Photographers who use 4x5 inch view cameras need an everyday lens with its own leaf shutter. The camera has no shutter and focuses by its bellows. The lens must give a bright picture on the ground glass, cover the sheet with room for shift and tilt, and then time the exposure without a battery. It is used in studios and outdoors in dry weather, often in gloves, and stays on the front of a folding camera, so it must be light and compact. Repairers must be able to exchange the shutter or the lens cells for standard ones.

The maker is a small instrument shop that turns, mills and cuts thin sheet. It has no taper taps and does not polish glass.

| Need | Target or limit |
|---|---|
| Volume | 1,000 a year |
| Factory cost | 700 euros at most |
| Focal length | 135 to 165 mm |
| Sharp image circle at f/22 | at least 200 mm |
| Aperture range | f/6.3 or wider to f/45 or smaller, readable to a third of a stop |
| Exposure times | 1 s to 1/500 s in full steps, within a third of a stop; also held open by hand |
| Force to cock | 10 N at most |
| Life | 20,000 exposures |
| Length along the axis | 62 mm at most |
| Reach from the axis | 46 mm at most, controls included |
| Mass | 300 g at most |
| Lens board | 1 to 3 mm thick, 34.7 mm hole, notch for a 1 mm pin 17.8 mm from the axis; clamping thread M32.5 x 0.5 |
| Lens cells (size 0) | M29.5 x 0.5, seats 20 mm apart |
| Filters | M58 x 0.75 |
| Flash plug | coaxial, ISO 519 |
| Cable release | taper thread, ISO 6053 |

## Design

**Covering the sheet**

A 200 mm circle at 150 mm focal length needs a field of 2 × atan(100/150) = 67 degrees. A four-element lens would be cheaper, but at about 60 degrees it covers only 2 × 150 × tan 30° = 173 mm. I choose six elements in four groups, nearly symmetrical about the iris, and aim at 75 degrees, or 230 mm.

Each cell holds a cemented doublet 42 mm across and a meniscus of 26 mm. An optical shop supplies them, as we do not polish glass. The glass weighs 81.5 g of the 300 g allowed, so the barrels, case and covers are aluminium; brass would weigh three times as much.

The cells are 17 and 18 mm deep outside their seats. With the 20 mm between the seats, the lens is 55 mm long.

**Two bodies between the seats**

A single body would hold the 20 mm best, but the ring that drives the blades is 38.4 mm across and cannot pass a 29.5 mm thread. I therefore split the shutter into a case, which carries the rear seat, and a mechanism plate with a lens tube, which carries the front one. They meet on one turned shoulder: 8.8 mm from the rear seat and 11.2 mm from the front. Only these two lengths set the gap.

The iris lies behind the blades. The levers run in front of them, in a ring-shaped room between the lens tube and the case wall, 5.5 mm high under the speed ring. The controls, the aperture scale and the sockets stand outside the 59 mm case.

**An aperture scale that can be read**

Seven leaves close the opening from 24 mm to 24 × 2^(-7.4/2) = 1.85 mm. f/5.6 needs about 21.5 mm here, because the front cell magnifies the iris.

If the leaves followed the pointer evenly, the last stop would take only 1.0 of their 28.5 degrees. On a scale of 30 mm radius that is 1.1 mm, with thirds 0.4 mm apart. Curved slots in the iris ring give every stop 8.2 degrees instead, so the thirds stand 1.4 mm apart. The full stops have longer ticks, 4.3 mm apart, and above each a laser marks its figure 2 mm high in the black anodising. The aperture lever is slit and grips a boss of the case, and its friction holds the setting.

**Cocking apart from firing**

The two nested mainsprings store about 0.1 J. A shutter that is tensioned and fired in one press would need that energy from a cable's stroke of some 5 mm, or 20 N, which shakes the camera and passes the 10 N limit. So the thumb cocks the shutter first, over 36 degrees, with a knob 37 mm from the axis. At the end the springs pull about 12 N on a lever of 18.6 mm: 12 × 18.6 / 37 = 6 N at the knob, before friction.

During cocking a pawl on the ring folds inward past the leaf lever, so the blades stay shut. On the way back it stands against its stop and pushes the lever. A 5.3 degree turn of the blade ring swings the five blades by 41 degrees. They are spring steel of 0.05 mm, to be light. A lobe on the cocking ring then drives them shut, and a rubber sleeve stops the ring.

**One second without a battery**

An air cylinder could slow the ring. But its leak grows with the cube of the gap: 1 µm of wear on a 10 µm gap passes 1.33 times the air and shortens the time by 25 %, more than a third of a stop. I use a toothed sector, two wheels and a star wheel with a rocking pallet, geared 57/7 × 25/7 × 25/7 = 104 to 1. At 1 s the sector moves 24 degrees, which turns the star wheel nearly seven times.

A cam in the speed ring sets how far the cocking ring must push the sector. The travel falls from 24 to 1.4 degrees between 1 s and 1/30 s. From 1/60 s the pallet is drawn out, and the travel starts again at 10 degrees and falls to none at 1/500 s.

Without the pallet 1/30 s would last only an estimated 24 ms, 28 % short, even with the full 24 degrees. With it, 1.4 degrees give 67 × 1.4 / 2.4 = 39 ms in proportion to the 2.4 degrees of 1/15 s. Reckoned from the step between 1/8 s and 1/15 s, which is 58 ms for 1.6 degrees, they give 67 − 58 / 1.6 = 31 ms. Both lie within a third of a stop, 27 to 42 ms. But the gear teeth have 0.08 mm of play at each of the three meshes, which can take up 0.54 + 0.15 + 0.04 = 0.73 degrees of the sector before the star wheel turns. If 1/15 s and 1/30 s both lose all of it, 67 × 0.67 / 1.67 = 27 ms remain, just at the lower limit. Play of 0.05 mm in the first wheel's pivots can take another 0.34 degrees; then 67 × 0.33 / 1.33 = 17 ms remain, which is too short. Two catches stop the ring with the blades open, one while the release is held and one until the next press. The figures for the exposure times are laser marked 1.4 mm high on the cover's slope, 3.8 mm apart, where the speed ring's index points at them.

**Parts that take blows**

The pawl, sector, release lever and catches are case-hardening steel. The drive and cam studs are hardened where they work, with soft tenons for riveting. The blade ring, cocking ring, leaf lever and preview lever are hard stainless sheet. Cams and catches are greased; blades and iris stay dry.

**Making a thousand a year**

The cost aim rules out a press tool for every lever and a casting die for the case, which would still need its seats, bores and threads machined. The barrels, case, mechanism plate and cover are turned from bar, milled where needed and anodised, with fits and threads masked on the shutter bodies. Levers are laser cut from 0.8 mm sheet, so their webs are kept wide and their pivot holes are reamed. Blades and leaves are blanked from strip. Gears are hobbed at module 0.3. The pointer, preview grip and knob cap are moulded in ABS; the pointer and grip have draft.

Repeats save set-ups: both cells share one retainer and one spacer, ten places use the same spring stud, and five the same tall post. Glass, screws, the buffer's dowel and the detent ball are bought.

**Building it up**

The mechanism plate lies on its lens tube. Its posts are pressed in, then the blade ring goes in, the blade pivots over it, and the blades. The case is filled separately with baffle, iris ring, leaves and iris plate, and gets its scale and aperture lever. It goes over the blades and takes three screws from the rear.

Turned over, the shutter receives the flash socket, preview lever, leaf lever, retard, cocking ring, bridge and catches, with their springs. The cable socket, detent, speed ring and cover follow, then the board parts and last the filled cells.

**Check against the brief**

- Volume: not shown. The processes need no large tools, but the hours per lens must be worked out for 1,000 a year.
- Cost: not costed, which must be done before release. Bar turning, laser-cut levers and repeated parts serve it.
- Focal length: to be tested; calculated at about 150 mm. The optical shop must fit the radii to its glass melts.
- Image circle: to be tested; laid out for 230 mm, with light falling off toward the edge.
- Aperture range: met, with ticks from f/5.6 to f/64 in thirds and a figure at each full stop. Play in the pins can shift f/64 by an estimated half stop, so a stop should always be approached from the same side.
- Exposure times: to be tested; 1/500 s is expected 20 % long and 1 s about 20 % short, both near the limit. Without grease 1/500 s would pass it. If the test puts them outside, 1 s needs a heavier pallet bob and 1/500 s stronger mainsprings. Both hand-held modes are provided. 1/30 s is calculated at 17 to 39 ms, the lower figure below the limit, and its travel lets only 1.4 × 104 / 30 = 5 teeth of the star wheel pass, and only 0.33 × 104 / 30 = 1 if the play of the gear teeth and pivots is lost first. So the cam must give 1/30 s more travel, or the retard must have less play. Whether so few beats of the pallet repeat within a third of a stop has to be found by test.
- Cocking force: to be tested; 6 N plus friction.
- Life: to be tested. The ring strikes the retard with an estimated 30 mJ, and the studs, gear teeth and blade holes are the doubtful places.
- Length: met, 55 mm.
- Reach: met, 41.2 mm at the knob.
- Mass: met, 250 g.
- Board: met. On a 3 mm board the ring still holds by 1.8 mm of thread, over three turns.
- Cells and filters: met, with the threads and the 20 mm as given.
- Flash: the socket has the standard's size; the contact, set to close at nine tenths open, is to be tested. The preview closes it too and would fire a connected flash; a switch that prevents this must be added.
- Cable release: missed. Without a taper tap the socket is a straight M3, which a standard cable grips by only about two partial turns. Before release the socket must go to an outside shop for its taper thread, which adds to the factory cost; whether its 4.2 mm height leaves enough wall round the taper's wider mouth must be checked first. The model still has this straight socket.
- Gloves and cold: to be tested, with the 8.3 mm knob and the 5.8 mm pointer, and with the times taken at the lowest temperature, which the buyer must name.

Two more habits are asked of the user, to which the buyer has yet to agree. The release is not blocked while the preview is open; if pressed then, the shutter fires when the preview is shut. After cocking, the retard may need about 1.5 s to return before a 1 s exposure.

design.py (build123d, millimetres) builds the pieces and their assembly, and ends with product, the parts list, where each made piece names the folder of its shop programs. Its other words: bodies: what moves as one, the first standing still; joins: how the copies of a body hold; joints: a tree, each at 0 in the pose drawn; stops: copies that meet at the end of a range; couples: gears, screws, belts and cables; followers: pushed along until they touch; springs: their two ends; order: each copy with the way it comes from, and how far; show: about six seconds of the product at work; pushed: stays until it is moved on; bends: pressed aside as the other moves; yearly: how many are made in a year; spec: the ratings, loads, sizes and flows of such a product. Part 1 of 2:

FILE: design.py
"""Large format lens, 150 mm f/5.6, in a size 0 leaf shutter. It stands on its rear rim; angles count about the optical axis."""
from math import acos, asin, atan2, cos, degrees, dist, radians, sin, sqrt, tan

from build123d import *


AXIS = (0, 0)
UP = (Align.CENTER, Align.CENTER, Align.MIN)


def at(r, angle, centre=AXIS):
    return centre[0] + r * cos(radians(angle)), centre[1] + r * sin(radians(angle))


def heading(a, b):
    return degrees(atan2(b[1] - a[1], b[0] - a[0]))


def swung(point, angle, pivot=AXIS):
    return at(dist(pivot, point), heading(pivot, point) + angle, pivot)


def next_to(point, gap, r, way=-1):
    """The point on radius r that lies gap away, clockwise about the axis unless way is 1."""
    own = dist(AXIS, point)
    return at(r, heading(AXIS, point) + way * degrees(acos((own**2 + r**2 - gap**2) / (2 * own * r))))


def sag(radius, r):
    return radius - sqrt(radius**2 - r**2)


# Standard faces: size 0 shutter, filter thread
CELL_THREAD, MOUNT_THREAD, FINE = 29.5, 32.5, 0.5
FILTER_THREAD, FILTER_PITCH = 58, 0.75
REAR_SEAT, FRONT_SEAT, OPENING = 17, 37, 24
LOCATOR = at(17.8, 90)  # pin for the lens board

# Stock and fits
SHEET, THIN, FOIL, LAYER, BEND = 0.8, 0.5, 0.06, 0.07, 1.2
BLADE_FOIL = 0.05  # the thinnest strip that the die takes
BAFFLE_FOIL = 0.08
PIN, STOUT, SCREW, SCREW_PITCH, SUNK_HEAD, CLEAR, POST_HOLE, POST_D = 1, 1.4, 1.6, 0.35, 3, 1.8, 2.4, 3.2
TIGHT, SNUG, LEAD_IN, PLAY, RUN = 0.025, 0.015, 0.12, 0.05, 0.03  # press fit, that of a long thin tenon, their chamfer, pivot, and a ground ring's gap a side

# Lens cells, measured from the rim
HEIGHT, RIM_R = 55, 30
RETAINER_THREAD, RETAINER_TOP, GLASS_TOUCH, CLEAR_R = 49.5, 4.9, 9.2, 20
FILTER_RELIEF, RETAINER_RELIEF = (2.8, 4), (9, 10)
GLASS_R, GLASS_CONE_R, MENISCUS_R, LIP_R, SPACER, GLASS_EDGE = 21, 19.5, 13, 12.2, 1.3, 11.5
# Radii and steps give 150 mm and a flat field of 75 degrees with these glasses and this gap between the cells; cement is the radius and depth of the cemented face
CROWN, FLINT, LIGHT_CROWN = "1.6808/55.1", "1.6167/44.2", "1.4891/70.2"  # index and Abbe number, from the rim inward
NECK_R = 15.8  # passes through the thread of the board ring
FRONT = dict(rim=6.2, cone=((29.7, 6.3), (20.3, 17), (NECK_R, 17)), seat=HEIGHT - FRONT_SEAT, radii=(36.7, 30.2, 81.5, 189), steps=(13, 3, 2.8), cement=(258, 10.1))
REAR = dict(rim=7.1, cone=((29.9, 7.2), (20.9, 14.5), (17.2, 14.5), (NECK_R, 15.5)), seat=REAR_SEAT, radii=(32.3, 24, 34.7, 61.4), steps=(11.9, 2.1, 3.8), cement=(222, 9))

# Case and the decks in it
CASE_R, WALL_R, CHAMBER_R, BORE_R, BOSS_R, SKIRT_R = 29.5, 28.2, 25.3, 12.5, 19, 28.6
BOSS_Z, SKIRT_Z, BACK_Z, CASE_TOP = 21.4, 21.7, 22.4, 33.7
FLOOR_Z, IRIS_Z, LEAF_Z, LEDGE_Z, SEAT_Z = 23.2, 23.3, 24.26, 24.9, 25.8  # the mechanism plate seats on a turned shoulder, clear of the iris plate
GUIDE_Z, CEILING_Z, GROOVE_Z, DECK_Z = 26.15, 26.45, 27.35, 28.2
PREVIEW_Z, SPRING_Z, LEAF_LEVER_Z, PAWL_Z, LEVER_Z = 28.9, 29.9, 30.6, 30.75, 31.6
BLADE_Z, BRIDGE_Z, HUB_Z = LEDGE_Z + SHEET, LEVER_Z + SHEET + PLAY, LEVER_Z + SHEET + 2 * PLAY
PAD_R, RELIEF_R, PAD_Z, PADS, PAD_CUTTER = 27.8, 28.25, 27.6, ((192, 226), (311, 334)), 5  # the wall is thicker where screws go in
CASE_SCREWS = [at(26.9, 65 + 120 * k) for k in range(3)]
SEAT_R, EAR_D, IRIS_SCREWS = 26.5, 3, [at(26.65, 10 + 120 * k) for k in range(3)]
SEAM, SEAM_D, SEAM_TOP = at(CASE_R + 0.6, 335.7), 1.5, 27.3

# Iris: f/5.6 to f/64 in equal steps, set between f/22 and f/32
LEAVES, LEAF_PIVOT, LEAF_DRIVE, LEAF_HOLE = 7, at(22.5, 0), at(23.3, 19), 0.6
MARKED, STOP_A, SCALE_START, BEYOND = 7, 8.2, 287.7, 0.4  # f/5.6 is 21.5 across, so the full opening lies part of a stop beyond the first tick
STOPS, SET_STOP, WIDE_A = MARKED + BEYOND, 4.5 + BEYOND, SCALE_START + BEYOND * STOP_A
IRIS_POST_R, IRIS_POSTS, IRIS_POST_D = 23.3, (52, 52 + 3 * 360 / LEAVES), 3
APERTURE_Z, POINTER_Z, GRIP_ARM = BACK_Z - SHEET - 0.1, 21.9, 2.4
JAW_A, JAW_BITE = sum(IRIS_POSTS) / 2, 0.3  # the lever's ring is slit and springs onto the boss with about 4 N a jaw
SCALE_A, SCALE_Z, SCALE_STEP_A, SCALE_SCREWS, SIDE_SCREW_Z = (215, 322.3), (24.8, 31.5, 32.8), 280.5, (218.3, 318.3), 29.1
TICK_DEEP, TICKS = 0.25, [(SCALE_START - k * STOP_A / 3, *((25.8, 27.9) if k % 3 else (25.1, 28.1))) for k in range(3 * MARKED + 1)]

# Blades and their ring
BLADES, BLADE_PIVOT, BLADE_PIN_R, BLADE_SWING, BLADE_A = 5, at(20.2, 0), 18, 41, 26
BLADE_TURN = 2 * degrees(asin(BLADE_PIVOT[0] * sin(radians(BLADE_SWING / 2)) / BLADE_PIN_R)) - BLADE_SWING
BLADE_ANGLES = [BLADE_A + k * 360 / BLADES for k in range(BLADES)]
OVERRUN, PIN_DIP, PIN_ROOM = 0.6, 0.45, 1.4  # the cam lifts so many degrees of the ring more, for the play of the pivots; the pins dip into the iris plate
BLADE_RING_R, DRIVE_TENON, DRIVE_FOOT, DRIVE_D = (15.6, 19.2), 2.4, 2.9, 1.8
OPENER, CLOSER = DRIVERS = at(18.5, 197), at(18.5, 332)  # studs for the leaf lever and the closing spring

# Cocking ring, pawl and leaf lever
COCK, LATCHED, ARM_A, ARM_W, KNOB_R = 36, 34.5, 238.8, 5.1, 37
KNOB_D, KNOB_H, KNOB_RIBS, CAP_D = 8.3, 7.8, 40, 6.8
RING_R, COLLAR_R, COVER_THREAD = (16.5, 18.2), 16.9, 32
LATCH_A, BULB_A, TOOTH_R, LUG_A, LUG_R = 321, 350.9, 19.4, 74.9, 21.1
PAWL_A, PAWL_REACH, PAWL_FOLD, PAWL_HOLE = 216, 23.7, 66, 1.5
PAWL_PIVOT, PAWL_STUD, PAWL_TIP = at(18.5, PAWL_A), at(20.6, PAWL_A), at(PAWL_REACH - 0.5, PAWL_A)
CAM_STUD_D, CLOSING_STUD = 1.8, at(21.3, 189)  # on the leaf lever: after the dwell a lobe of the ring drives it shut
LOBE, LOBE_END = (at(20, 179.3), at(20.7, 181.2), at(22.25, 182.7)), 186  # foot, middle and top of its hollow flank
GUARD_A = 192 - LATCHED  # with the preview open, the stud locks the cocked ring by this tooth, and the fired one by the lobe's back
PAWL_STOP = at(2.7, PAWL_A + 51.5, PAWL_PIVOT)
BUFFER, BUFFER_D, BUFFER_L, BUFFER_POST, BUFFER_HOLE = at(26.1, 131.5), 4, 4.5, (2, 6), 1.98  # a rubber sleeve on a pressed dowel stops the fired ring
LEVER_PIVOT, FLASH_STUD, BOSS = at(24.8, 209), at(26, 229), 2.1
DWELL = 226.8, 233.4  # the pawl holds the blades open between these angles
LEVER_SWING = heading(OPENER, LEVER_PIVOT) - heading(swung(OPENER, BLADE_TURN + OVERRUN), LEVER_PIVOT)

# Release, bulb, time and preview levers
RELEASE, RELEASE_PIVOT, RELEASE_STUD, RELEASE_TAIL = 13, at(25, 341), at(21.2, 343), at(22.55, 356)
TAB_X, TAB_Y, RELEASE_NOTCH = (29.4, 33.2), -6.3, (345, 359.6)
BULB_PIVOT, BULB_STUD, TOE_R, TOE_A, CAM_TAB = at(24.8, 17.2), at(21.6, 15), 24, 356, 1.2
TIME_PIVOT, TIME_STUD, TIME_HOOK_A, TIME_LIFT = at(25.6, 328), at(24.6, 313), 297.2, 6  # drawn dropped and lifted so far by its cam
PREVIEW, GRIP_A, GRIP_R = 10, 184, 30.1
PREVIEW_STUD, SLOT_R, SLOT_A = at(25, 196), 25.5, (152, 179)
LOW_POSTS = [at(SLOT_R, a) for a in SLOT_A]

# Retard: sector, two wheels, star wheel and pallet, 104 to 1
MODULE, SHIFT, BACKLASH = 0.3, 0.5, 0.04  # the finest hob
PINION_R = 1.42  # the pinions are topped, so that their teeth keep a land
SECTOR_TEETH, WHEEL_TEETH, PINION_TEETH, STAR_TEETH, STAR_R, STAR_DEEP, STAR_T = 57, 25, 7, 12, 3, 0.7, 1.5
SECTOR_A, SECTOR_SWING, ARBOR_D, PIVOT_D, PALLET_GAP = 92, 27, 1.4, 0.8, 4.6
SECTOR_PIVOT = at(25, SECTOR_A)
ARBORS = [next_to(SECTOR_PIVOT, MODULE * (SECTOR_TEETH + PINION_TEETH) / 2, 23)]
for radius in 21.15, 24.9:
    ARBORS.append(next_to(ARBORS[-1], MODULE * (WHEEL_TEETH + PINION_TEETH) / 2, radius))
PALLET_PIVOT = next_to(ARBORS[2], PALLET_GAP, 21.8)
CARRIER_PIVOT, CARRIER_PIN, CARRIER_LIFT, NIB_DEEP, BANKING = at(25.3, 34.4), at(26.1, 25), 10, 0.24, 5.5
BOB_L, BOB_R, HEEL_L, HEEL_A = 5.9, 2.2, 5.5, 177.5  # lifted, the pallet's heel meets the collar of the lens tube, which keeps both nibs off the star wheel
SECTOR_POSE = heading(SECTOR_PIVOT, ARBORS[0]) + SECTOR_SWING / 2
FINGER, SECTOR_STUD, TAIL_L, TAIL_A = at(4.4, -44.5), at(4, -4), 3.9, -135.5  # about the sector's pivot
ARBOR_L, PIVOT_L, PINION_W, END_PINION, MID_PINION = 4.15, 0.55, 1, 3, 1.05

# Speed ring and cover: T, B, then 1 s to 1/500 s, set at 1/4 s
RETARDS = 24, 24, 24, 13, 7, 4, 2.4, 1.4, 10, 3.6, 1.5, 0  # degrees of the sector; with none, the springs give about 2.4 ms at full opening
BRAKED = range(2, 8)  # the pallet is in from 1 s to 1/30 s; faster, the wheels' inertia alone holds the ring back
SPEED_A, SET_SPEED, INDEX_A, NOTCHES = 8.4, 4, 246.5, 60
SPEED_TURNS = [(k - SET_SPEED) * SPEED_A for k in range(len(RETARDS))]
SPEED_R, SPEED_Z, WEB_TOP, COVER_R, RECESS_Z = 30.5, 33.1, 34.5, 27.5, 36.2
DETENT, DETENT_HOLE, BALL, STOP_POST, STOP_D = at(26.6, 123), 1.5, 2, at(26.5, 284), 1.5
COVER_RING_R, SCALLOPS, SCALLOP_D, LOCK_A = 20.5, 12, 3, 337.5

# Sockets
FLASH_A, FLASH_Z, FLASH_FLAT, FLAT_Z, FLASH_SCREW, FLASH_D, FLASH_L = 204.5, 29.5, 29.25, 26.9, 3.3, 3.4, 6
SHELL_TENON, SHELL_DEEP, INSULATOR_D, CENTRE_D, CONTACT_R = 3, 1.4, 2.3, 1.3, 26.8  # the shell is soldered into the flange, and goes on through the wall
CONTACT_T, CONTACT_W, CONTACT_X, CONTACT_BEND, CONTACT_LEG = 0.3, 0.9, 3.1, 21, 8.5  # bent to close at nine tenths open, 0.6 below the leaf lever
CONTACT_EYE, CONTACT_HOLE = 1.5, 0.8
SOCKET_A, SOCKET_Z, SOCKET_H, FOOT_R, SOCKET_Y, CABLE_X = 327, 29.4, 4.2, 30.9, (-13.3, -10.4), 30.4

# Springs: each from its anchor to the stud that it pulls
SPAN, LEVER_SPAN, RETARD_SPAN, MAIN_SPAN, HOOK = 8.5, 9.5, 10.5, 17.3, 0.9
MAIN_STUD, RETARD_STUD = at(21.7, 139), swung(at(dist(AXIS, SECTOR_STUD), heading(AXIS, SECTOR_STUD), SECTOR_PIVOT), SECTOR_POSE, SECTOR_PIVOT)
TIME_PULL = swung(TIME_STUD, TIME_LIFT, TIME_PIVOT)
PULLS = {
    "main": (next_to(MAIN_STUD, MAIN_SPAN, 26.5), MAIN_STUD),
    "closing": (at(LEVER_SPAN, 240, CLOSER), CLOSER),
    "release": (at(LEVER_SPAN, 83, RELEASE_STUD), RELEASE_STUD),
    "retard": (at(RETARD_SPAN, 212, RETARD_STUD), RETARD_STUD),
    "bulb": (at(SPAN, 133, BULB_STUD), BULB_STUD),
    "time": (at(SPAN, 195, TIME_PULL), TIME_PULL),
    "pawl": (at(SPAN, 320, PAWL_STUD), PAWL_STUD),
}
STOUT_ANCHORS, ANCHORS = [[PULLS[name][0] for name in names] for names in (("main", "release"), ("closing", "retard", "bulb", "time"))]
TALL_POSTS = [RELEASE_PIVOT, BULB_PIVOT, TIME_PIVOT, SECTOR_PIVOT, CARRIER_PIVOT]


def spin(profile):
    """Revolves points (r, z) about the axis."""
    with BuildSketch(Plane.XZ) as section:
        Polygon(*profile, align=None)
    revolve(section.sketch, Axis.Z)


def outline(*steps, mode=Mode.ADD):
    """A face through points; a list [via, end] is an arc."""
    with BuildLine() as edge:
        last = steps[0]
        for step in [*steps[1:], steps[0]]:
            if isinstance(step, list):
                last = tuple(ThreePointArc(last, *step) @ 1)[:2]
            elif dist(last, step) > 1e-6:
                last = tuple(Line(last, step) @ 1)[:2]
    make_face(edge.edges(), mode=mode)


def link(a, ra, b, rb, mode=Mode.ADD):
    """Two discs joined by their tangents."""
    way, lean = heading(a, b), degrees(acos((ra - rb) / dist(a, b)))
    outline(at(ra, way + lean, a), [at(ra, way + 180, a), at(ra, way - lean, a)], at(rb, way - lean, b), [at(rb, way, b), at(rb, way + lean, b)], mode=mode)


def bow(r, a0, a1):
    return at(r, a0), [at(r, (a0 + a1) / 2), at(r, a1)]


def arc_slot(r, a0, a1, width, mode=Mode.ADD):
    outline(*bow(r + width / 2, a0, a1), [at(width / 2, a1 + 90, at(r, a1)), at(r - width / 2, a1)],
            bow(r - width / 2, a1, a0)[1], [at(width / 2, a0 - 90, at(r, a0)), at(r + width / 2, a0)], mode=mode)


def annulus(inner, outer):
    Circle(outer)
    Circle(inner, mode=Mode.SUBTRACT)


def holes(d, *points):
    with Locations(*points):
        Circle(d / 2, mode=Mode.SUBTRACT)


def drill(d, z, depth, *points):
    with Locations(*[(*p, z - depth) for p in points]):
        Cylinder(d / 2, depth, align=UP, mode=Mode.SUBTRACT)


def radial(r, angle, z, aside=0):
    """A place on the side of the shutter: z points outward and y up."""
    return Plane((*at(aside, angle + 90, at(r, angle)), z), x_dir=(*at(1, angle + 90), 0), z_dir=(*at(1, angle), 0)).location


def tab(root, way, width, rise):
    """A tab bent from the edge of a lever, so far up or down from the middle of the sheet."""
    up = 1 if rise > 0 else -1
    centre, outer = (0, BEND + SHEET / 2), BEND + SHEET
    with BuildSketch(Plane((*root, SHEET / 2), x_dir=(*at(1, way), 0), z_dir=(*at(up, way - 90), 0))) as side:
        outline(at(outer, -90, centre), [at(outer, -45, centre), at(outer, 0, centre)], (outer, abs(rise)), (BEND, abs(rise)),
                at(BEND, 0, centre), [at(BEND, -45, centre), at(BEND, -90, centre)])
    extrude(side.sketch, width / 2, both=True)


def gear(teeth, shift, which=None, tip=None):
    """Involute teeth, one of them on +x; which picks the teeth of a sector."""
    pitch = MODULE * teeth / 2
    base, root, tip = pitch * cos(radians(20)), pitch + MODULE * (shift - 1.25), tip or pitch + MODULE * (shift + 1)
    inv = lambda r: degrees(tan(acos(min(1, base / r))) - acos(min(1, base / r)))
    half = lambda r: 90 / teeth + degrees((shift * MODULE * tan(radians(20)) - BACKLASH / 2) / pitch) + inv(pitch) - inv(r)
    low, steps = max(base, root + 0.05), [AXIS] if which else []
    for k in which or range(teeth):
        a, b, c, d, e, f, g, h = [at(r, k * 360 / teeth + side * half(r)) for side in (-1, 1) for r in (root, low, (low + tip) / 2, tip)[::-side]]
        steps += [a, b, [c, d], e, [f, g], h]
    outline(*steps)


def turned(profile):
    with BuildPart() as piece:
        spin(profile)
    return piece.part


def stepped(bore, *steps, lead=0):
    """The profile of a pin or bush from (diameter, length) steps, upward from z = 0; lead chamfers the lower (1) or upper (-1) end for pressing in."""
    points, z = [(bore / 2, 0)], 0
    for d, length in steps:
        points += [(d / 2, z), (d / 2, z + length)]
        z += length
    if lead:
        k = 1 if lead > 0 else len(points) - 1
        r, end = points[k]
        points[k:k + 1] = [(r - LEAD_IN / 2, end), (r, end + lead * LEAD_IN)][::lead]
    return [*points, (bore / 2, z)]


# ---- Lens cells

def depths(cell):
    """From the rim: the four vertices, the facet of the doublet, and the lip under the meniscus."""
    vertices = [GLASS_TOUCH - sag(cell["radii"][0], CLEAR_R)]
    for step in cell["steps"]:
        vertices.append(vertices[-1] + step)
    return *vertices, vertices[2] + sag(cell["radii"][2], LIP_R) - SPACER, vertices[3] + sag(cell["radii"][3], LIP_R)


def barrel_profile(cell):
    *_, facet, lip = depths(cell)
    seat, end, thread, mouth, ring = cell["seat"], lip + 0.8, CELL_THREAD / 2, FILTER_THREAD / 2, RETAINER_THREAD / 2
    (last, ledge), (runout, floor) = FILTER_RELIEF, RETAINER_RELIEF
    outside = [(RIM_R - 0.2, 0), (RIM_R, 0.2), (RIM_R, cell["rim"]), *cell["cone"], (NECK_R, seat),
               (thread - 0.4, seat), (thread - 0.4, seat + 1.3), (thread, seat + 1.3), (thread, end - 0.4), (thread - 0.4, end)]
    inside = [(LIP_R, end), (LIP_R, lip), (MENISCUS_R + 0.03, lip), (MENISCUS_R + 0.03, facet - 0.8), (GLASS_CONE_R + 0.03, GLASS_EDGE + 0.4), (GLASS_R + 0.03, GLASS_EDGE + 0.4),
              (GLASS_R + 0.03, floor), (ring + 0.1, floor), (ring + 0.1, runout), (ring, runout), (ring, RETAINER_TOP + 0.2), (ring + 0.3, RETAINER_TOP),
              (mouth - 1, ledge), (mouth + 0.1, ledge), (mouth + 0.1, last), (mouth, last), (mouth, 0.3), (mouth + 0.3, 0)]
    return outside + inside


def make_front_barrel():
    return turned(barrel_profile(FRONT))


def make_rear_barrel():
    return turned(barrel_profile(REAR))


def surface(radius, vertex, r):
    return [(r / 2, vertex + sag(radius, r / 2)), (r, vertex + sag(radius, r))]


def make_doublet(cell):
    outer, inner, _, _, facet, _ = depths(cell)
    hollow = sqrt(cell["radii"][1] ** 2 - (cell["radii"][1] - facet + inner) ** 2)
    via, edge = surface(cell["radii"][1], inner, hollow)
    with BuildPart() as glass:
        with BuildSketch(Plane.XZ):
            outline((0, outer), surface(cell["radii"][0], outer, GLASS_R), (GLASS_R, GLASS_EDGE), (GLASS_CONE_R, GLASS_EDGE), (MENISCUS_R, facet - 1.2), (MENISCUS_R, facet), edge, [via, (0, inner)])
        revolve(axis=Axis.Z)
    return glass.part


def make_meniscus(cell):
    _, _, outer, inner, _, lip = depths(cell)
    via, edge = surface(cell["radii"][3], inner, LIP_R)
    with BuildPart() as glass:
        with BuildSketch(Plane.XZ):
            outline((0, outer), surface(cell["radii"][2], outer, MENISCUS_R), (MENISCUS_R, lip), edge, [via, (0, inner)])
        revolve(axis=Axis.Z)
    return glass.part


SPACER_PROFILE = stepped(2 * LIP_R, (2 * MENISCUS_R, SPACER))
RETAINER_H, SPANNER_W, SPANNER_DEEP = GLASS_TOUCH - RETAINER_TOP, 1, 0.6
RETAINER_BACK, RETAINER_CONE = -0.4, 0.7  # the web's back lies behind the edge that bears on the glass, and a cone follows the glass down to it
RETAINER_PROFILE = [(CLEAR_R, 0), (CLEAR_R + RETAINER_CONE, RETAINER_BACK), (RETAINER_THREAD / 2 - 0.4, RETAINER_BACK), (RETAINER_THREAD / 2, 0), (RETAINER_THREAD / 2, RETAINER_H - 0.3),
                    (RETAINER_THREAD / 2 - 0.3, RETAINER_H), (23.4, RETAINER_H), (23.2, RETAINER_H - 0.2), (23.2, RETAINER_H - 2.2), (CLEAR_R, 0.4)]


def make_spacer():
    return turned(SPACER_PROFILE)


def make_retainer():
    with BuildPart() as ring:
        spin(RETAINER_PROFILE)
        with Locations((0, 0, RETAINER_H - SPANNER_DEEP)):
            Box(2 * RIM_R, SPANNER_W, SPANNER_DEEP, align=UP, mode=Mode.SUBTRACT)
    return ring.part


# ---- Case, mechanism plate, speed ring and cover

BOARD_HOLE, BOARD_SHIM, SHIM_R = 34.7, 1.2, 21  # size 0 lens board, 0.83 to 3.75 thick; the shim keeps it 0.4 behind the pointer

BOARD_RING_R, BOARD_RING_H, BOARD_SLOT_R, BOARD_SLOT_W = 22, 1.8, 20.5, 1.5
BOARD_RING_PROFILE = [(MOUNT_THREAD / 2, 0.8), (17.4, 0),  # the mouth clears the rear cell; the lip centres the board, and the sleeve reaches through it
                      *stepped(MOUNT_THREAD, (2 * BOARD_RING_R, BOARD_RING_H), (BOARD_HOLE - 0.2, 0.7), (34, 1.3))[1:]]


def make_board_shim():
    with BuildPart() as shim:
        with BuildSketch():
            annulus(BOARD_HOLE / 2, SHIM_R)
            link(AXIS, 0.8, LOCATOR, 0.8, Mode.SUBTRACT)
        extrude(amount=BOARD_SHIM)
    return shim.part


def make_board_ring():
    with BuildPart() as ring:
        spin(BOARD_RING_PROFILE)
        with BuildSketch():
            for angle in range(0, 360, 90):
                link(at(BOARD_SLOT_R, angle), BOARD_SLOT_W / 2, at(BOARD_RING_R + 1, angle), BOARD_SLOT_W / 2)
        extrude(amount=BOARD_RING_H, mode=Mode.SUBTRACT)
    return ring.part

CASE_PROFILE = [(CELL_THREAD / 2, REAR_SEAT), (MOUNT_THREAD / 2 - 0.4, REAR_SEAT), (MOUNT_THREAD / 2, REAR_SEAT + 0.4), (MOUNT_THREAD / 2, BOSS_Z - 1),
                (MOUNT_THREAD / 2 - 0.4, BOSS_Z - 1), (MOUNT_THREAD / 2 - 0.4, BOSS_Z), (BOSS_R, BOSS_Z), (BOSS_R, SKIRT_Z), (CASE_R - 0.3, SKIRT_Z),
                (CASE_R, SKIRT_Z + 0.3), (CASE_R, CASE_TOP), (PAD_R, CASE_TOP), (PAD_R, PAD_Z), (WALL_R, PAD_Z), (WALL_R, SEAT_Z),
                (SEAT_R, SEAT_Z), (SEAT_R, LEDGE_Z), (CHAMBER_R, LEDGE_Z), (CHAMBER_R, FLOOR_Z), (CELL_THREAD / 2, FLOOR_Z)]
SIDE_HOLES = [*[(SCREW, radial(CASE_R, a, SIDE_SCREW_Z)) for a in SCALE_SCREWS], (SCREW, radial(CASE_R, SOCKET_A, SOCKET_Z)),
              *[(SCREW, radial(FLASH_FLAT, FLASH_A, FLASH_Z, side * FLASH_SCREW)) for side in (-1, 1)], (SHELL_TENON, radial(FLASH_FLAT, FLASH_A, FLASH_Z))]


def gate(a0, a1, width):
    """The corners of the notch that an arm of this width sweeps from a0 to a1."""
    return [at(width / 2, a + side * 90, at(r, a)) for a, side, r in ((a0, -1, 26.5), (a0, -1, 38), (a1, 1, 38), (a1, 1, 26.5))]


WALL_NOTCHES = [(LEVER_Z - 0.1, gate(ARM_A - 1.5, ARM_A + COCK, ARM_W)), (LEVER_Z - 0.1, gate(*RELEASE_NOTCH, 0)),
                (PREVIEW_Z - 0.1, gate(GRIP_A - PREVIEW, GRIP_A, GRIP_ARM + 0.4))]
SKIRT_NOTCH = gate(WIDE_A - STOPS * STOP_A, WIDE_A, 6.4)
RELIEFS = (PADS[0][1], PADS[1][0]), (PADS[1][1], PADS[0][0] + 360)
FLOOR_SLOT = IRIS_POST_D + 0.2
FLOOR_SLOTS = [(a - STOPS * STOP_A + 0.24, a - 0.24) for a in IRIS_POSTS]  # their ends stop the iris


def make_case():
    with BuildPart() as case:
        spin(CASE_PROFILE)
        with BuildSketch(Plane.XY.offset(SKIRT_Z)):
            annulus(BOSS_R, SKIRT_R)
            outline(*SKIRT_NOTCH)
        extrude(amount=BACK_Z - SKIRT_Z, mode=Mode.SUBTRACT)
        with BuildSketch(Plane.XY.offset(BACK_Z)):
            for ends in FLOOR_SLOTS:
                arc_slot(IRIS_POST_R, *ends, FLOOR_SLOT)
        extrude(amount=FLOOR_Z - BACK_Z, mode=Mode.SUBTRACT)
        with BuildSketch(Plane.XY.offset(PAD_Z)):
            for ends in RELIEFS:
                arc_slot(RELIEF_R - PAD_CUTTER / 2, *ends, PAD_CUTTER)
        extrude(amount=CASE_TOP - PAD_Z, mode=Mode.SUBTRACT)
        for z, corners in WALL_NOTCHES:
            with BuildSketch(Plane.XY.offset(z)):
                outline(*corners)
            extrude(amount=CASE_TOP - z, mode=Mode.SUBTRACT)
        with Locations(radial(FLASH_FLAT, FLASH_A, FLAT_Z)):
            Box(12, 10, 1, align=(Align.CENTER, Align.MIN, Align.MIN), mode=Mode.SUBTRACT)
        for d, place in SIDE_HOLES:
            with Locations(place):
                Cylinder(d / 2, 4, mode=Mode.SUBTRACT)
        drill(CLEAR, SEAT_Z, SEAT_Z - BACK_Z, *CASE_SCREWS)
        drill(EAR_D, SEAT_Z, SEAT_Z - LEDGE_Z, *IRIS_SCREWS)
        drill(SCREW, LEDGE_Z, LEDGE_Z - BACK_Z, *IRIS_SCREWS)
        drill(PIN, FLOOR_Z, FLOOR_Z - BOSS_Z, LOCATOR)
        drill(SEAM_D, SEAM_TOP, SEAM_TOP - SKIRT_Z, SEAM)
    return case.part


PLATE_R, GUIDE_R, BLADE_ROOM, PAD_PATH = WALL_R - RUN, BLADE_RING_R[0] - RUN, 25.8, PAD_R - 0.1 + PAD_CUTTER / 2
PLATE_PROFILE = [(BORE_R, GUIDE_Z), (BLADE_ROOM, GUIDE_Z), (BLADE_ROOM, SEAT_Z), (PLATE_R, SEAT_Z), (PLATE_R, DECK_Z), (COLLAR_R, DECK_Z), (COLLAR_R, LEVER_Z),
                 (RING_R[0] - RUN, LEVER_Z), (RING_R[0] - RUN, HUB_Z), (COVER_THREAD / 2, HUB_Z), (COVER_THREAD / 2, FRONT_SEAT - 0.3), (COVER_THREAD / 2 - 0.3, FRONT_SEAT),
                 (CELL_THREAD / 2, FRONT_SEAT), (CELL_THREAD / 2, 32), (CELL_THREAD / 2 + 0.1, 32), (CELL_THREAD / 2 + 0.1, 31), (BORE_R, 31)]
PLATE_HOLES = {POST_HOLE: [*TALL_POSTS, LEVER_PIVOT, *LOW_POSTS], 2: [DETENT, STOP_POST], BUFFER_HOLE: [BUFFER], STOUT: STOUT_ANCHORS, PIVOT_D: ARBORS,
               PIN: [*ANCHORS, *[swung(BLADE_PIVOT, a) for a in BLADE_ANGLES]]}
DRIVE_SLOT, GROOVE_R, EAR_ROOM, HEAD_ROOM = DRIVE_FOOT + 0.2, BLADE_RING_R[1] + 0.15, DRIVE_TENON + 0.3, 4
DRIVE_SLOTS = [(swung(p, 0.3), swung(p, BLADE_TURN + OVERRUN - 0.2)) for p in DRIVERS]  # their ends stop the blades


def make_mechanism_plate():
    with BuildPart() as plate:
        spin(PLATE_PROFILE)
        with BuildSketch(Plane.XY.offset(GUIDE_Z)):
            annulus(GUIDE_R, BLADE_ROOM)
        extrude(amount=CEILING_Z - GUIDE_Z, mode=Mode.SUBTRACT)
        with BuildSketch(Plane.XY.offset(CEILING_Z)):
            annulus(GUIDE_R, GROOVE_R)
            for start, end in DRIVE_SLOTS:
                link(start, EAR_ROOM, end, EAR_ROOM)
        extrude(amount=GROOVE_Z - CEILING_Z, mode=Mode.SUBTRACT)
        with BuildSketch(Plane.XY.offset(SEAT_Z)):
            for start, end in DRIVE_SLOTS:
                link(start, DRIVE_SLOT / 2, end, DRIVE_SLOT / 2)
            for ends in PADS:
                arc_slot(PAD_PATH, *ends, PAD_CUTTER)
        extrude(amount=DECK_Z - SEAT_Z, mode=Mode.SUBTRACT)
        drill(HEAD_ROOM, CEILING_Z, CEILING_Z - SEAT_Z, *IRIS_SCREWS)
        for d, points in [*PLATE_HOLES.items(), (SCREW, CASE_SCREWS)]:
            drill(d, DECK_Z, DECK_Z - SEAT_Z, *points)
    return plate.part


SPEED_PROFILE = [(18.3, CASE_TOP), (CASE_R + 0.02, CASE_TOP), (CASE_R + 0.02, SPEED_Z), (SPEED_R, SPEED_Z), (SPEED_R, 34.7), (SPEED_R - 0.3, 35),
                 (COVER_R + 0.1, 35.6), (COVER_R + 0.1, WEB_TOP), (18.3, WEB_TOP)]
NOTCH_D, NOTCH_R, INDEX_R, INDEX_Z = 1, SPEED_R + 0.25, (28.6, 29.5), 34.9
NOTCH_ANGLES = [INDEX_A + k * 360 / NOTCHES for k in range(1, NOTCHES)]
DETENT_HOLES, TRACK_W = [swung(DETENT, -turn) for turn in SPEED_TURNS], PIN + PLAY


def seen(point):
    """Where a point of the shutter lies on the speed ring, at each setting."""
    return [heading(AXIS, point) % 360 - turn for turn in SPEED_TURNS]


def catch_window(toe, r, drop, room, settings):
    """A slot whose inner edge holds a catch out by its tab, but lets it drop at the first settings."""
    places, half = seen(toe), degrees(0.6 / r)
    first, last = places[0] + 2.5 * half, places[-1] - 2.5 * half
    outline(*bow(r + room, last, first), *bow(r - drop, first, places[settings - 1] - half), *bow(r, places[settings] + half, last))


def cam_windows():
    """The windows in the speed ring's web: cams for retard, bulb and time, and the end stops."""
    steps = []
    for turn, retard in zip(SPEED_TURNS, RETARDS):
        tail = SECTOR_POSE + TAIL_A - retard
        corners = [at(CAM_TAB / 2, tail - 90, at(TAIL_L + BEND + side, tail, SECTOR_PIVOT)) for side in (SHEET, 0)]
        steps += [(max(dist(AXIS, c) for c in corners) + 0.01, heading(AXIS, corner) - turn + side) for corner, side in zip(corners, (0.5, -0.5))]
    high, low = steps[0][1] + 3, steps[-1][1] - 4
    with BuildSketch() as windows:
        outline(at(steps[0][0], high), *[at(*step) for step in steps[:-1]], at(steps[-1][0], low), *bow(21.4, low, high))  # its inner edge stops the flung sector
        catch_window(at(BEND + SHEET / 2, BULB_TAB[1], BULB_TAB[0]), TOE_R - CAM_TAB / 2 - 0.05, 1.5, CAM_TAB + 0.4, 2)
        toe = swung(at(BEND + SHEET / 2, TIME_TAB[1], TIME_TAB[0]), TIME_LIFT, TIME_PIVOT)
        catch_window(toe, dist(AXIS, toe) - CAM_TAB / 2 - 0.05, 1.6, CAM_TAB + 0.65, 1)
        arc_slot(dist(AXIS, STOP_POST), seen(STOP_POST)[-1] + 0.2, seen(STOP_POST)[0] - 0.2, STOP_D + 0.2)
    return windows.sketch


def pallet_track():
    """The middle of the slot that leads the carrier's pin in and out."""
    pins = [CARRIER_PIN if k in BRAKED else swung(CARRIER_PIN, CARRIER_LIFT, CARRIER_PIVOT) for k in range(len(RETARDS))]
    return [at(dist(AXIS, pin), seen(pin)[k] + side) for k, pin in enumerate(pins) for side in (1, -1)]


def make_speed_ring():
    track = pallet_track()
    with BuildPart() as ring:
        spin(SPEED_PROFILE)
        extrude(Pos(Z=CASE_TOP) * cam_windows(), WEB_TOP - CASE_TOP, dir=(0, 0, 1), mode=Mode.SUBTRACT)
        with BuildSketch(Plane.XY.offset(CASE_TOP)):
            for a, b in zip(track, track[1:]):
                link(a, TRACK_W / 2, b, TRACK_W / 2)
        extrude(amount=WEB_TOP - CASE_TOP, mode=Mode.SUBTRACT)
        drill(DETENT_HOLE, WEB_TOP, WEB_TOP - CASE_TOP, *DETENT_HOLES)
        drill(NOTCH_D, RECESS_Z, RECESS_Z - SPEED_Z, *[at(NOTCH_R, a) for a in NOTCH_ANGLES])
        with BuildSketch(Plane.XY.offset(INDEX_Z)):
            link(at(INDEX_R[0], INDEX_A), NOTCH_D / 2, at(INDEX_R[1], INDEX_A), NOTCH_D / 2)
        extrude(amount=1, mode=Mode.SUBTRACT)
    return ring.part


SLEEVE_R, SLEEVE_L, UNDERSIDE_Z, KEY_W, KEY_DEEP = 16.9, 1.6, WEB_TOP + PLAY, STOP_D + 0.1, 0.8
KEYWAY = STOP_POST, at(COVER_R + 1, heading(AXIS, STOP_POST))  # the stop post keeps the cover from turning; open at the rim, behind the speed ring's lip
COVER_PROFILE = [(COVER_THREAD / 2 + 0.03, HUB_Z), (18, HUB_Z), (18, UNDERSIDE_Z), (COVER_R, UNDERSIDE_Z), (COVER_R, 35.7), (24, 37.3),
                 (22.3, 37.5), (22.1, 37.3), (22.1, RECESS_Z), (SLEEVE_R + 0.1, RECESS_Z), (SLEEVE_R + 0.1, 34.3), (COVER_THREAD / 2 + 0.03, 34.3)]
LOCK = at(COVER_RING_R, LOCK_A)  # a screw's head stands in a scallop, so that the cover ring can't turn back; its tip touches nothing
COVER_RING_PROFILE = stepped(COVER_THREAD, (2 * SLEEVE_R, SLEEVE_L), (2 * COVER_RING_R, FRONT_SEAT - RECESS_Z - PLAY))


def make_cover():
    with BuildPart() as cover:
        spin(COVER_PROFILE)
        with BuildSketch(Plane.XY.offset(UNDERSIDE_Z)):
            link(KEYWAY[0], KEY_W / 2, KEYWAY[1], KEY_W / 2)
        extrude(amount=KEY_DEEP, mode=Mode.SUBTRACT)
        drill(SCREW, RECESS_Z, 2, LOCK)
    return cover.part


def make_cover_ring():
    with BuildPart() as ring:
        spin(COVER_RING_PROFILE)
        with PolarLocations(COVER_RING_R, SCALLOPS):
            Cylinder(SCALLOP_D / 2, 3, align=UP, mode=Mode.SUBTRACT)
    return ring.part


# ---- Iris, drawn wide open

def leaf_swing(stop):
    """The angle of a leaf, so many stops down."""
    return 2 * degrees(asin(OPENING / 2 * (1 - 2 ** (-stop / 2)) / (2 * LEAF_PIVOT[0])))


def make_iris_leaf():
    with BuildPart() as leaf:
        with BuildSketch() as shape:
            outline(*bow(OPENING / 2, 8, 104), at(14.4, 104), [at(18, 66), at(22.3, 39)], at(25.1, 21), at(24.2, -4), at(20.5, -5))
            fillet(shape.vertices(), 0.9)
            holes(LEAF_HOLE, LEAF_PIVOT, LEAF_DRIVE)
        extrude(amount=FOIL)
    return leaf.part


LEAF_PIN_STEPS = (PIN - PLAY, 0.9), (LEAF_HOLE - 0.02, FOIL), (1.2, 0.12)  # shank, tenon and riveted head


def make_leaf_pin():
    return turned(stepped(0, *LEAF_PIN_STEPS))


def iris_slot():
    """The cam slot that gives equal steps from stop to stop."""
    path = [swung(swung(LEAF_DRIVE, leaf_swing(stop), LEAF_PIVOT), stop * STOP_A) for stop in (0, 1, 2, SET_STOP, STOPS)]
    with BuildLine() as line:
        arc = ThreePointArc(*path[:3])
        for point in path[3:]:
            arc = TangentArc(arc @ 1, point, tangent=arc % 1)
    return Face(line.wire().offset_2d((PIN + PLAY) / 2))


def make_iris_ring():
    slot = iris_slot()
    with BuildPart() as ring:
        with BuildSketch():
            annulus(BORE_R, CHAMBER_R - RUN)
            with PolarLocations(0, LEAVES):
                add(slot, mode=Mode.SUBTRACT)
            holes(POST_HOLE, *[at(IRIS_POST_R, a) for a in IRIS_POSTS])
        extrude(amount=SHEET)
    return ring.part


IRIS_POST_PROFILE = stepped(SCREW, (IRIS_POST_D, IRIS_Z - APERTURE_Z - SHEET), (POST_HOLE + TIGHT, SHEET), lead=-1)


def make_light_baffle():  # turns with the iris ring, and shuts its cam slots off from the slots in the case
    with BuildPart() as baffle:
        with BuildSketch():
            annulus(BORE_R + 2.5, CHAMBER_R - 0.1)
            holes(FLOOR_SLOT, *[at(IRIS_POST_R, a) for a in IRIS_POSTS])
        extrude(amount=BAFFLE_FOIL)
    return baffle.part


def make_iris_post():
    return turned(IRIS_POST_PROFILE)


def make_iris_plate():
    with BuildPart() as plate:
        with BuildSketch():
            annulus(BORE_R, SEAT_R - 0.1)
            with Locations(*IRIS_SCREWS):
                Circle(EAR_D / 2 - 0.1)
            holes(CLEAR, *IRIS_SCREWS)
            holes(PIN, *[swung(LEAF_PIVOT, k * 360 / LEAVES) for k in range(LEAVES)])
            for a, pin in zip(BLADE_ANGLES, RING_PINS):  # the blades' pivots and drive pins dip into these
                holes(PIN_ROOM, swung(BLADE_PIVOT, a))
                link(pin, PIN_ROOM / 2, swung(pin, BLADE_TURN + OVERRUN), PIN_ROOM / 2, Mode.SUBTRACT)
            for screw in CASE_SCREWS:
                link(screw, CLEAR / 2, at(CASE_R, heading(AXIS, screw)), CLEAR / 2, Mode.SUBTRACT)
        extrude(amount=SHEET)
    return plate.part


def make_aperture_lever():
    with BuildPart() as lever:
        with BuildSketch():
            with Locations(at(0.5, JAW_A + 180)):
                Circle(21.2)
            strip(at(CASE_R + 0.2, WIDE_A), WIDE_A, 5, 10)
            strip(at(32.2, WIDE_A), WIDE_A, GRIP_ARM, 3)
            for a in IRIS_POSTS:
                link(at(19, a), 3, at(IRIS_POST_R, a), 1.8)
            holes(2 * BOSS_R + 0.6, AXIS)
            for a, bite in (JAW_A - 20, JAW_BITE), (JAW_A + 20, JAW_BITE), (JAW_A + 180, 0):
                with Locations(at(BOSS_R + 0.9 - bite, a)):
                    Circle(0.9)
            link(AXIS, 5, at(CASE_R, JAW_A), 5, Mode.SUBTRACT)
            holes(CLEAR, *[at(IRIS_POST_R, a) for a in IRIS_POSTS])
        extrude(amount=SHEET)
    return lever.part


def pocket(width, height, depth, y=0):
    """A drafted pocket in the foot of a grip."""
    with BuildSketch() as mouth:
        with Locations((0, y)):
            RectangleRounded(width, height, 0.1)
    extrude(mouth.sketch, depth, taper=0.5, mode=Mode.SUBTRACT)


def make_pointer():
    with BuildPart() as grip:
        with BuildSketch() as foot:
            Polygon((-2.9, -1.3), (2.9, -1.3), (2.5, 3.6), (1.2, 5.4), (-1.2, 5.4), (-2.5, 3.6), align=None)
        extrude(amount=4.8, taper=2)
        slope = Plane((0, 5.6, 1.4), x_dir=(1, 0, 0), z_dir=(0, 1, 0.9))
        split(bisect_by=slope, keep=Keep.BOTTOM)
        with BuildSketch(slope) as index:
            Polygon((0, -0.9), (-1.2, -3), (1.2, -3), align=None)
        extrude(index.sketch, 0.3, dir=(0, 0, -1), mode=Mode.SUBTRACT)
        pocket(GRIP_ARM + 0.3, SHEET + 0.2, 2.3, APERTURE_Z + SHEET / 2 - POINTER_Z)
    return grip.part


def make_aperture_scale():
    with BuildPart() as scale:
        for start, top in (SCALE_A[0], SCALE_Z[1]), (SCALE_STEP_A, SCALE_Z[2]):
            with BuildSketch(Plane.XY.offset(SCALE_Z[0])):
                outline(*bow(CASE_R, start, SCALE_A[1]), *bow(CASE_R + THIN, SCALE_A[1], start))
            extrude(amount=top - SCALE_Z[0])
        with Locations(*[radial(CASE_R, a, SIDE_SCREW_Z) for a in SCALE_SCREWS]):
            Cylinder(CLEAR / 2, 2, mode=Mode.SUBTRACT)
        for a, low, high in TICKS:
            with BuildSketch(Plane.XY.offset(low)):
                root = at(CASE_R + THIN - TICK_DEEP, a)
                outline(root, at(THIN, a - 30, root), at(THIN, a + 30, root))
            extrude(amount=high - low, mode=Mode.SUBTRACT)
    return scale.part


# ---- Blades and their drive

BLADE_PIN = at(BLADE_PIN_R, BLADE_TURN / 2)

def make_blade():  # drawn open
    with BuildPart() as blade:
        with BuildSketch() as shape:
            outline(*bow(OPENING / 2 + 0.4, 6, 82), at(14.8, 79), [at(20.9, 62), at(24.3, 48)], [at(23, 20), at(22.5, -5)], at(16.3, -4))
            fillet(shape.vertices(), 0.9)
            holes(PIN + 0.03, BLADE_PIVOT)
            link(at(2.15, heading(BLADE_PIVOT, BLADE_PIN), BLADE_PIVOT), 0.52, at(2.55, heading(BLADE_PIVOT, BLADE_PIN), BLADE_PIVOT), 0.52, Mode.SUBTRACT)
        extrude(amount=BLADE_FOIL)
    return blade.part


RING_PINS = [at(BLADE_PIN_R, a - BLADE_TURN / 2) for a in BLADE_ANGLES]
BLADE_RING_Z, DECK_T, DIP_Z = GROOVE_Z - SHEET - PLAY, DECK_Z - CEILING_Z, BLADE_Z - PIN_DIP
PIN_TENON, LOOP_GROOVE = (PIN + TIGHT, SHEET), ((2 * HOOK, 1.2), (1.2, 1), (2 * HOOK, 0.4))

PINS = {  # each is pressed in up to its shoulder
    "Short pin": stepped(0, PIN_TENON, (1.3, BLADE_RING_Z - GUIDE_Z), (PIN, GUIDE_Z - DIP_Z), lead=1),
    "Blade pivot": stepped(0, (PIN + SNUG, DECK_T), (2.8, CEILING_Z - GUIDE_Z), (PIN, GUIDE_Z - DIP_Z), lead=1),  # its collar carries the blade ring
    "Long pin": stepped(0, PIN_TENON, (1.4, 0.3), (PIN, 1.7), lead=1),
    "Locating pin": stepped(0, (PIN + SNUG, DECK_T), (1.4, 0.3), (PIN, 1.7), lead=1),
    "Main stud": stepped(0, (STOUT + TIGHT, SHEET), *LOOP_GROOVE, lead=1),
    "Anchor stud": stepped(0, (STOUT + SNUG, DECK_T), *LOOP_GROOVE, lead=1),
    "Spring stud": stepped(0, PIN_TENON, (1.3, 2), (2 * HOOK, 0.3), lead=1),
    "Pawl pin": stepped(0, PIN_TENON, (PAWL_HOLE - PLAY, LEVER_Z - PAWL_Z), (2.4, 0.4), lead=1),
    "Stop post": stepped(0, (2 + TIGHT, DECK_T), (2.8, LEAF_LEVER_Z - DECK_Z), (STOP_D, UNDERSIDE_Z + KEY_DEEP - 0.1 - LEAF_LEVER_Z), lead=1),  # its foot ends below the cocking arm
}
STUD_HEAD = 0.3
DRIVE_STUD_STEPS = (DRIVE_FOOT, STUD_HEAD), (DRIVE_TENON - 0.02, SHEET), (DRIVE_FOOT, 1.3), (DRIVE_D, 1), (1.5, 0.6), (DRIVE_D, 1.2)  # riveted head, tenon, foot, and a groove for a spring's loop
CAM_STUD_STEPS = (CAM_STUD_D, STUD_HEAD), (STOUT - 0.02, SHEET), (CAM_STUD_D, 0.9)  # riveted


def make_blade_ring():
    with BuildPart() as ring:
        with BuildSketch():
            annulus(*BLADE_RING_R)
            with Locations(*DRIVERS):
                Circle(DRIVE_TENON)
            holes(PIN, *RING_PINS)
            holes(DRIVE_TENON, *DRIVERS)
        extrude(amount=SHEET)
    return ring.part


def make_pin(name):
    return turned(PINS[name])


def make_drive_stud():
    return turned(stepped(0, *DRIVE_STUD_STEPS))


def make_cam_stud():
    return turned(stepped(0, *CAM_STUD_STEPS))


def post_profile(z):
    """Tenon, body and journal of a post that carries its lever at this height."""
    return stepped(SCREW, (POST_HOLE + TIGHT, DECK_T), (POST_D, z - DECK_Z), (POST_HOLE - PLAY, SHEET + PLAY), lead=1)


def make_post(z):
    return turned(post_profile(z))


KNOB_AT, KNOB_TENON = at(KNOB_R, ARM_A), 3


def make_cocking_ring():
    with BuildPart() as ring:
        with BuildSketch():
            Circle(RING_R[1])
            link(at(18, ARM_A), ARM_W / 2, KNOB_AT, ARM_W / 2)
            outline(at(17, PAWL_A - 10), *bow(21.8, PAWL_A - 5, ARM_A), at(20.4, ARM_A + 9), at(17, ARM_A + 10))  # carries the pawl
            for a, undercut in (LATCH_A - LATCHED, 2.1), (BULB_A, 3.1):  # for the latch and the time hook, and for the bulb hook; each face lies along its hook's way out
                outline(at(17, a), at(RING_R[1], a), *bow(TOOTH_R, a - undercut, a), at(RING_R[1] - 0.2, a + 10))
            outline(at(17, LUG_A), *bow(LUG_R, LUG_A, LUG_A + 13), at(17, LUG_A + 18))  # pushes the retard
            outline(at(17, LOBE_END - 14), LOBE[0], [*LOBE[1:]], at(dist(AXIS, LOBE[2]), LOBE_END), at(17, LOBE_END))  # shuts the blades and holds them against a rebound
            outline(at(17, GUARD_A), *bow(dist(AXIS, CLOSING_STUD), GUARD_A, GUARD_A + 1.5), at(17, GUARD_A + 12))
            link(at(17, heading(AXIS, MAIN_STUD)), 2.4, MAIN_STUD, 1.7)
            link(MAIN_STUD, 1.7, next_to(BUFFER, BUFFER_D / 2 + 1.4, 26, 1), 1.4)  # rests on the buffer
            holes(2 * RING_R[0], AXIS)
            holes(STOUT, MAIN_STUD, PAWL_STOP)
            holes(PIN, PAWL_PIVOT, PULLS["pawl"][0])
            holes(KNOB_TENON, KNOB_AT)
        extrude(amount=SHEET)
    return ring.part


KNURL_Z, RIB_DEEP = 3.2, 0.2
RIVET_D, RIVET_H, CAP_T, CAP_Z = 3.8, 0.35, 1.2, KNOB_H - 1.4
KNOB_PROFILE = [(0, -SHEET), ((KNOB_TENON - TIGHT) / 2, -SHEET), ((KNOB_TENON - TIGHT) / 2, 0), (ARM_W / 2, 0), (ARM_W / 2, 2.4), (KNOB_D / 2, KNURL_Z),
                (KNOB_D / 2, KNOB_H - 0.5), (KNOB_D / 2 - 0.4, KNOB_H), (CAP_D / 2, KNOB_H), (CAP_D / 2, CAP_Z), (3, CAP_Z), (3, KNURL_Z + 0.3), (0, KNURL_Z + 0.3)]  # hollow, to be light
RIBS = [at(KNOB_D / 2 + 0.05 if k % 2 else KNOB_D / 2 - RIB_DEEP, k * 180 / KNOB_RIBS) for k in range(2 * KNOB_RIBS)]
CAP_PROFILE = stepped(0, (CAP_D - 0.1, CAP_T))


def make_knob():
    with BuildPart() as knob:
        spin(KNOB_PROFILE)
        with BuildSketch():
            Circle(KNOB_D)
            outline(*RIBS, mode=Mode.SUBTRACT)
        extrude(amount=KNOB_H, mode=Mode.SUBTRACT)
        with Locations((0, 0, -SHEET - RIVET_H)):
            Cylinder(RIVET_D / 2, RIVET_H, align=UP)
    return knob.part


def make_knob_cap():
    return turned(CAP_PROFILE)


def make_pawl():
    with BuildPart() as pawl:
        with BuildSketch():
            link(PAWL_PIVOT, 1.5, PAWL_TIP, 0.5)
            holes(PAWL_HOLE, PAWL_PIVOT)
            holes(PIN, PAWL_STUD)
        extrude(amount=SHEET)
    return pawl.part


FORK_A = heading(LEVER_PIVOT, swung(OPENER, BLADE_TURN + OVERRUN))


def make_leaf_lever():  # drawn with the blades open: drop, dwell and ramp for the pawl, a tail for the preview, a fork
    with BuildPart() as lever:
        with BuildSketch():
            outline(at(24.6, 211), at(25.5, DWELL[0] - 0.4), *bow(PAWL_REACH, *DWELL), [at(24.4, 236.5), at(25.7, 239.6)], [at(26.45, 241.6), at(27.05, 243.8)], at(27.7, 243.4),
                    [at(27.5, 226), at(26.4, 209)])
            outline(at(24.4, 207), at(22.6, 197.5), at(24.39, 187.5), at(24.3, 184), at(21.5, 184), at(20.8, 199), at(22.8, 209))
            link(CLOSING_STUD, 1.5, at(21.6, 199), 1)
            link(LEVER_PIVOT, BOSS, at(6.2, FORK_A, LEVER_PIVOT), 1.9)
            link(at(5, FORK_A + 12, LEVER_PIVOT), 1, at(8.1, FORK_A + 9, LEVER_PIVOT), 0.6)  # the prong that pushes is the longer
            link(at(6.7, FORK_A, LEVER_PIVOT), DRIVE_D / 2 + 0.03, at(9, FORK_A, LEVER_PIVOT), DRIVE_D / 2 + 0.03, Mode.SUBTRACT)
            holes(POST_HOLE, LEVER_PIVOT)
            holes(STOUT, CLOSING_STUD)
            holes(PIN, FLASH_STUD)
        extrude(amount=SHEET)
    return lever.part


# ---- Release, bulb, time and preview

CAM_RISE = WEB_TOP - 0.08 - LEVER_Z - SHEET / 2
RELEASE_TAB = (sum(TAB_X) / 2, TAB_Y), 270, TAB_X[1] - TAB_X[0], -3.6  # the cable's plunger pushes it
BULB_TAB = at(TOE_R, TOE_A), TOE_A - 90, CAM_TAB, CAM_RISE
TIME_TAB = at(19.7, TIME_HOOK_A - 3), TIME_HOOK_A - 96, CAM_TAB, CAM_RISE
SECTOR_TAB = at(TAIL_L, TAIL_A), TAIL_A, CAM_TAB, CAM_RISE  # its soft arm is bent to set the times


def strip(root, way, width, length):
    """The flat arm behind a tab."""
    with Locations(at(-length / 2, way, root)):
        Rectangle(length, width, rotation=way)


def make_release_lever():
    with BuildPart() as lever:
        with BuildSketch():
            outline((24, -9), (27.6, -6), (28.6, -5.7), (TAB_X[0], -5.7), (TAB_X[0], TAB_Y), (TAB_X[1], TAB_Y), (35.3, -1), (34.6, 0.3), (32.4, 0), (29.9, -3.2), (24, -5.6))
            outline(*bow(RING_R[1] + 0.02, LATCH_A - 0.1, LATCH_A - 3.5), at(20.6, LATCH_A - 7), at(21.6, LATCH_A - 3), at(22.3, 330), at(25, 339), at(21, 341), at(TOOTH_R + 0.3, LATCH_A - 2.9))  # latch
            link(RELEASE_PIVOT, BOSS, RELEASE_STUD, 1.5)
            link(RELEASE_STUD, 1.1, RELEASE_TAIL, 0.8)
            holes(POST_HOLE, RELEASE_PIVOT)
            holes(STOUT, RELEASE_STUD)
        extrude(amount=SHEET)
        tab(*RELEASE_TAB)
    return lever.part


def make_bulb_lever():
    with BuildPart() as lever:
        with BuildSketch():
            outline(*bow(TOOTH_R + 0.35, 2.6, -1.7), at(TOE_R + 0.5, 0), at(25.6, 16), at(21, 14), at(21, 2), at(20.7, 0.4))
            strip(*BULB_TAB[:3], 3)
            link(BULB_PIVOT, BOSS, BULB_STUD, 1.3)
            holes(POST_HOLE, BULB_PIVOT)
            holes(PIN, BULB_STUD)
        extrude(amount=SHEET)
        tab(*BULB_TAB)
    return lever.part


def make_time_lever():
    with BuildPart() as lever:
        with BuildSketch():
            outline(*bow(RING_R[1] + 0.05, TIME_HOOK_A - 2, TIME_HOOK_A + 0.9), at(TOOTH_R + 0.3, TIME_HOOK_A - 0.2), at(21.7, 305), at(22.88, 316.5), at(23.6, 320), at(25, 328),
                    [at(26.3, 320), at(25.9, 310)], at(21.4, TIME_HOOK_A - 1), at(20, TIME_HOOK_A - 2))
            strip(*TIME_TAB[:3], 1)
            with Locations(TIME_PIVOT):
                Circle(BOSS - 0.1)
            holes(POST_HOLE, TIME_PIVOT)
            holes(PIN, TIME_STUD)
        extrude(amount=SHEET)
        tab(*TIME_TAB)
    return lever.part
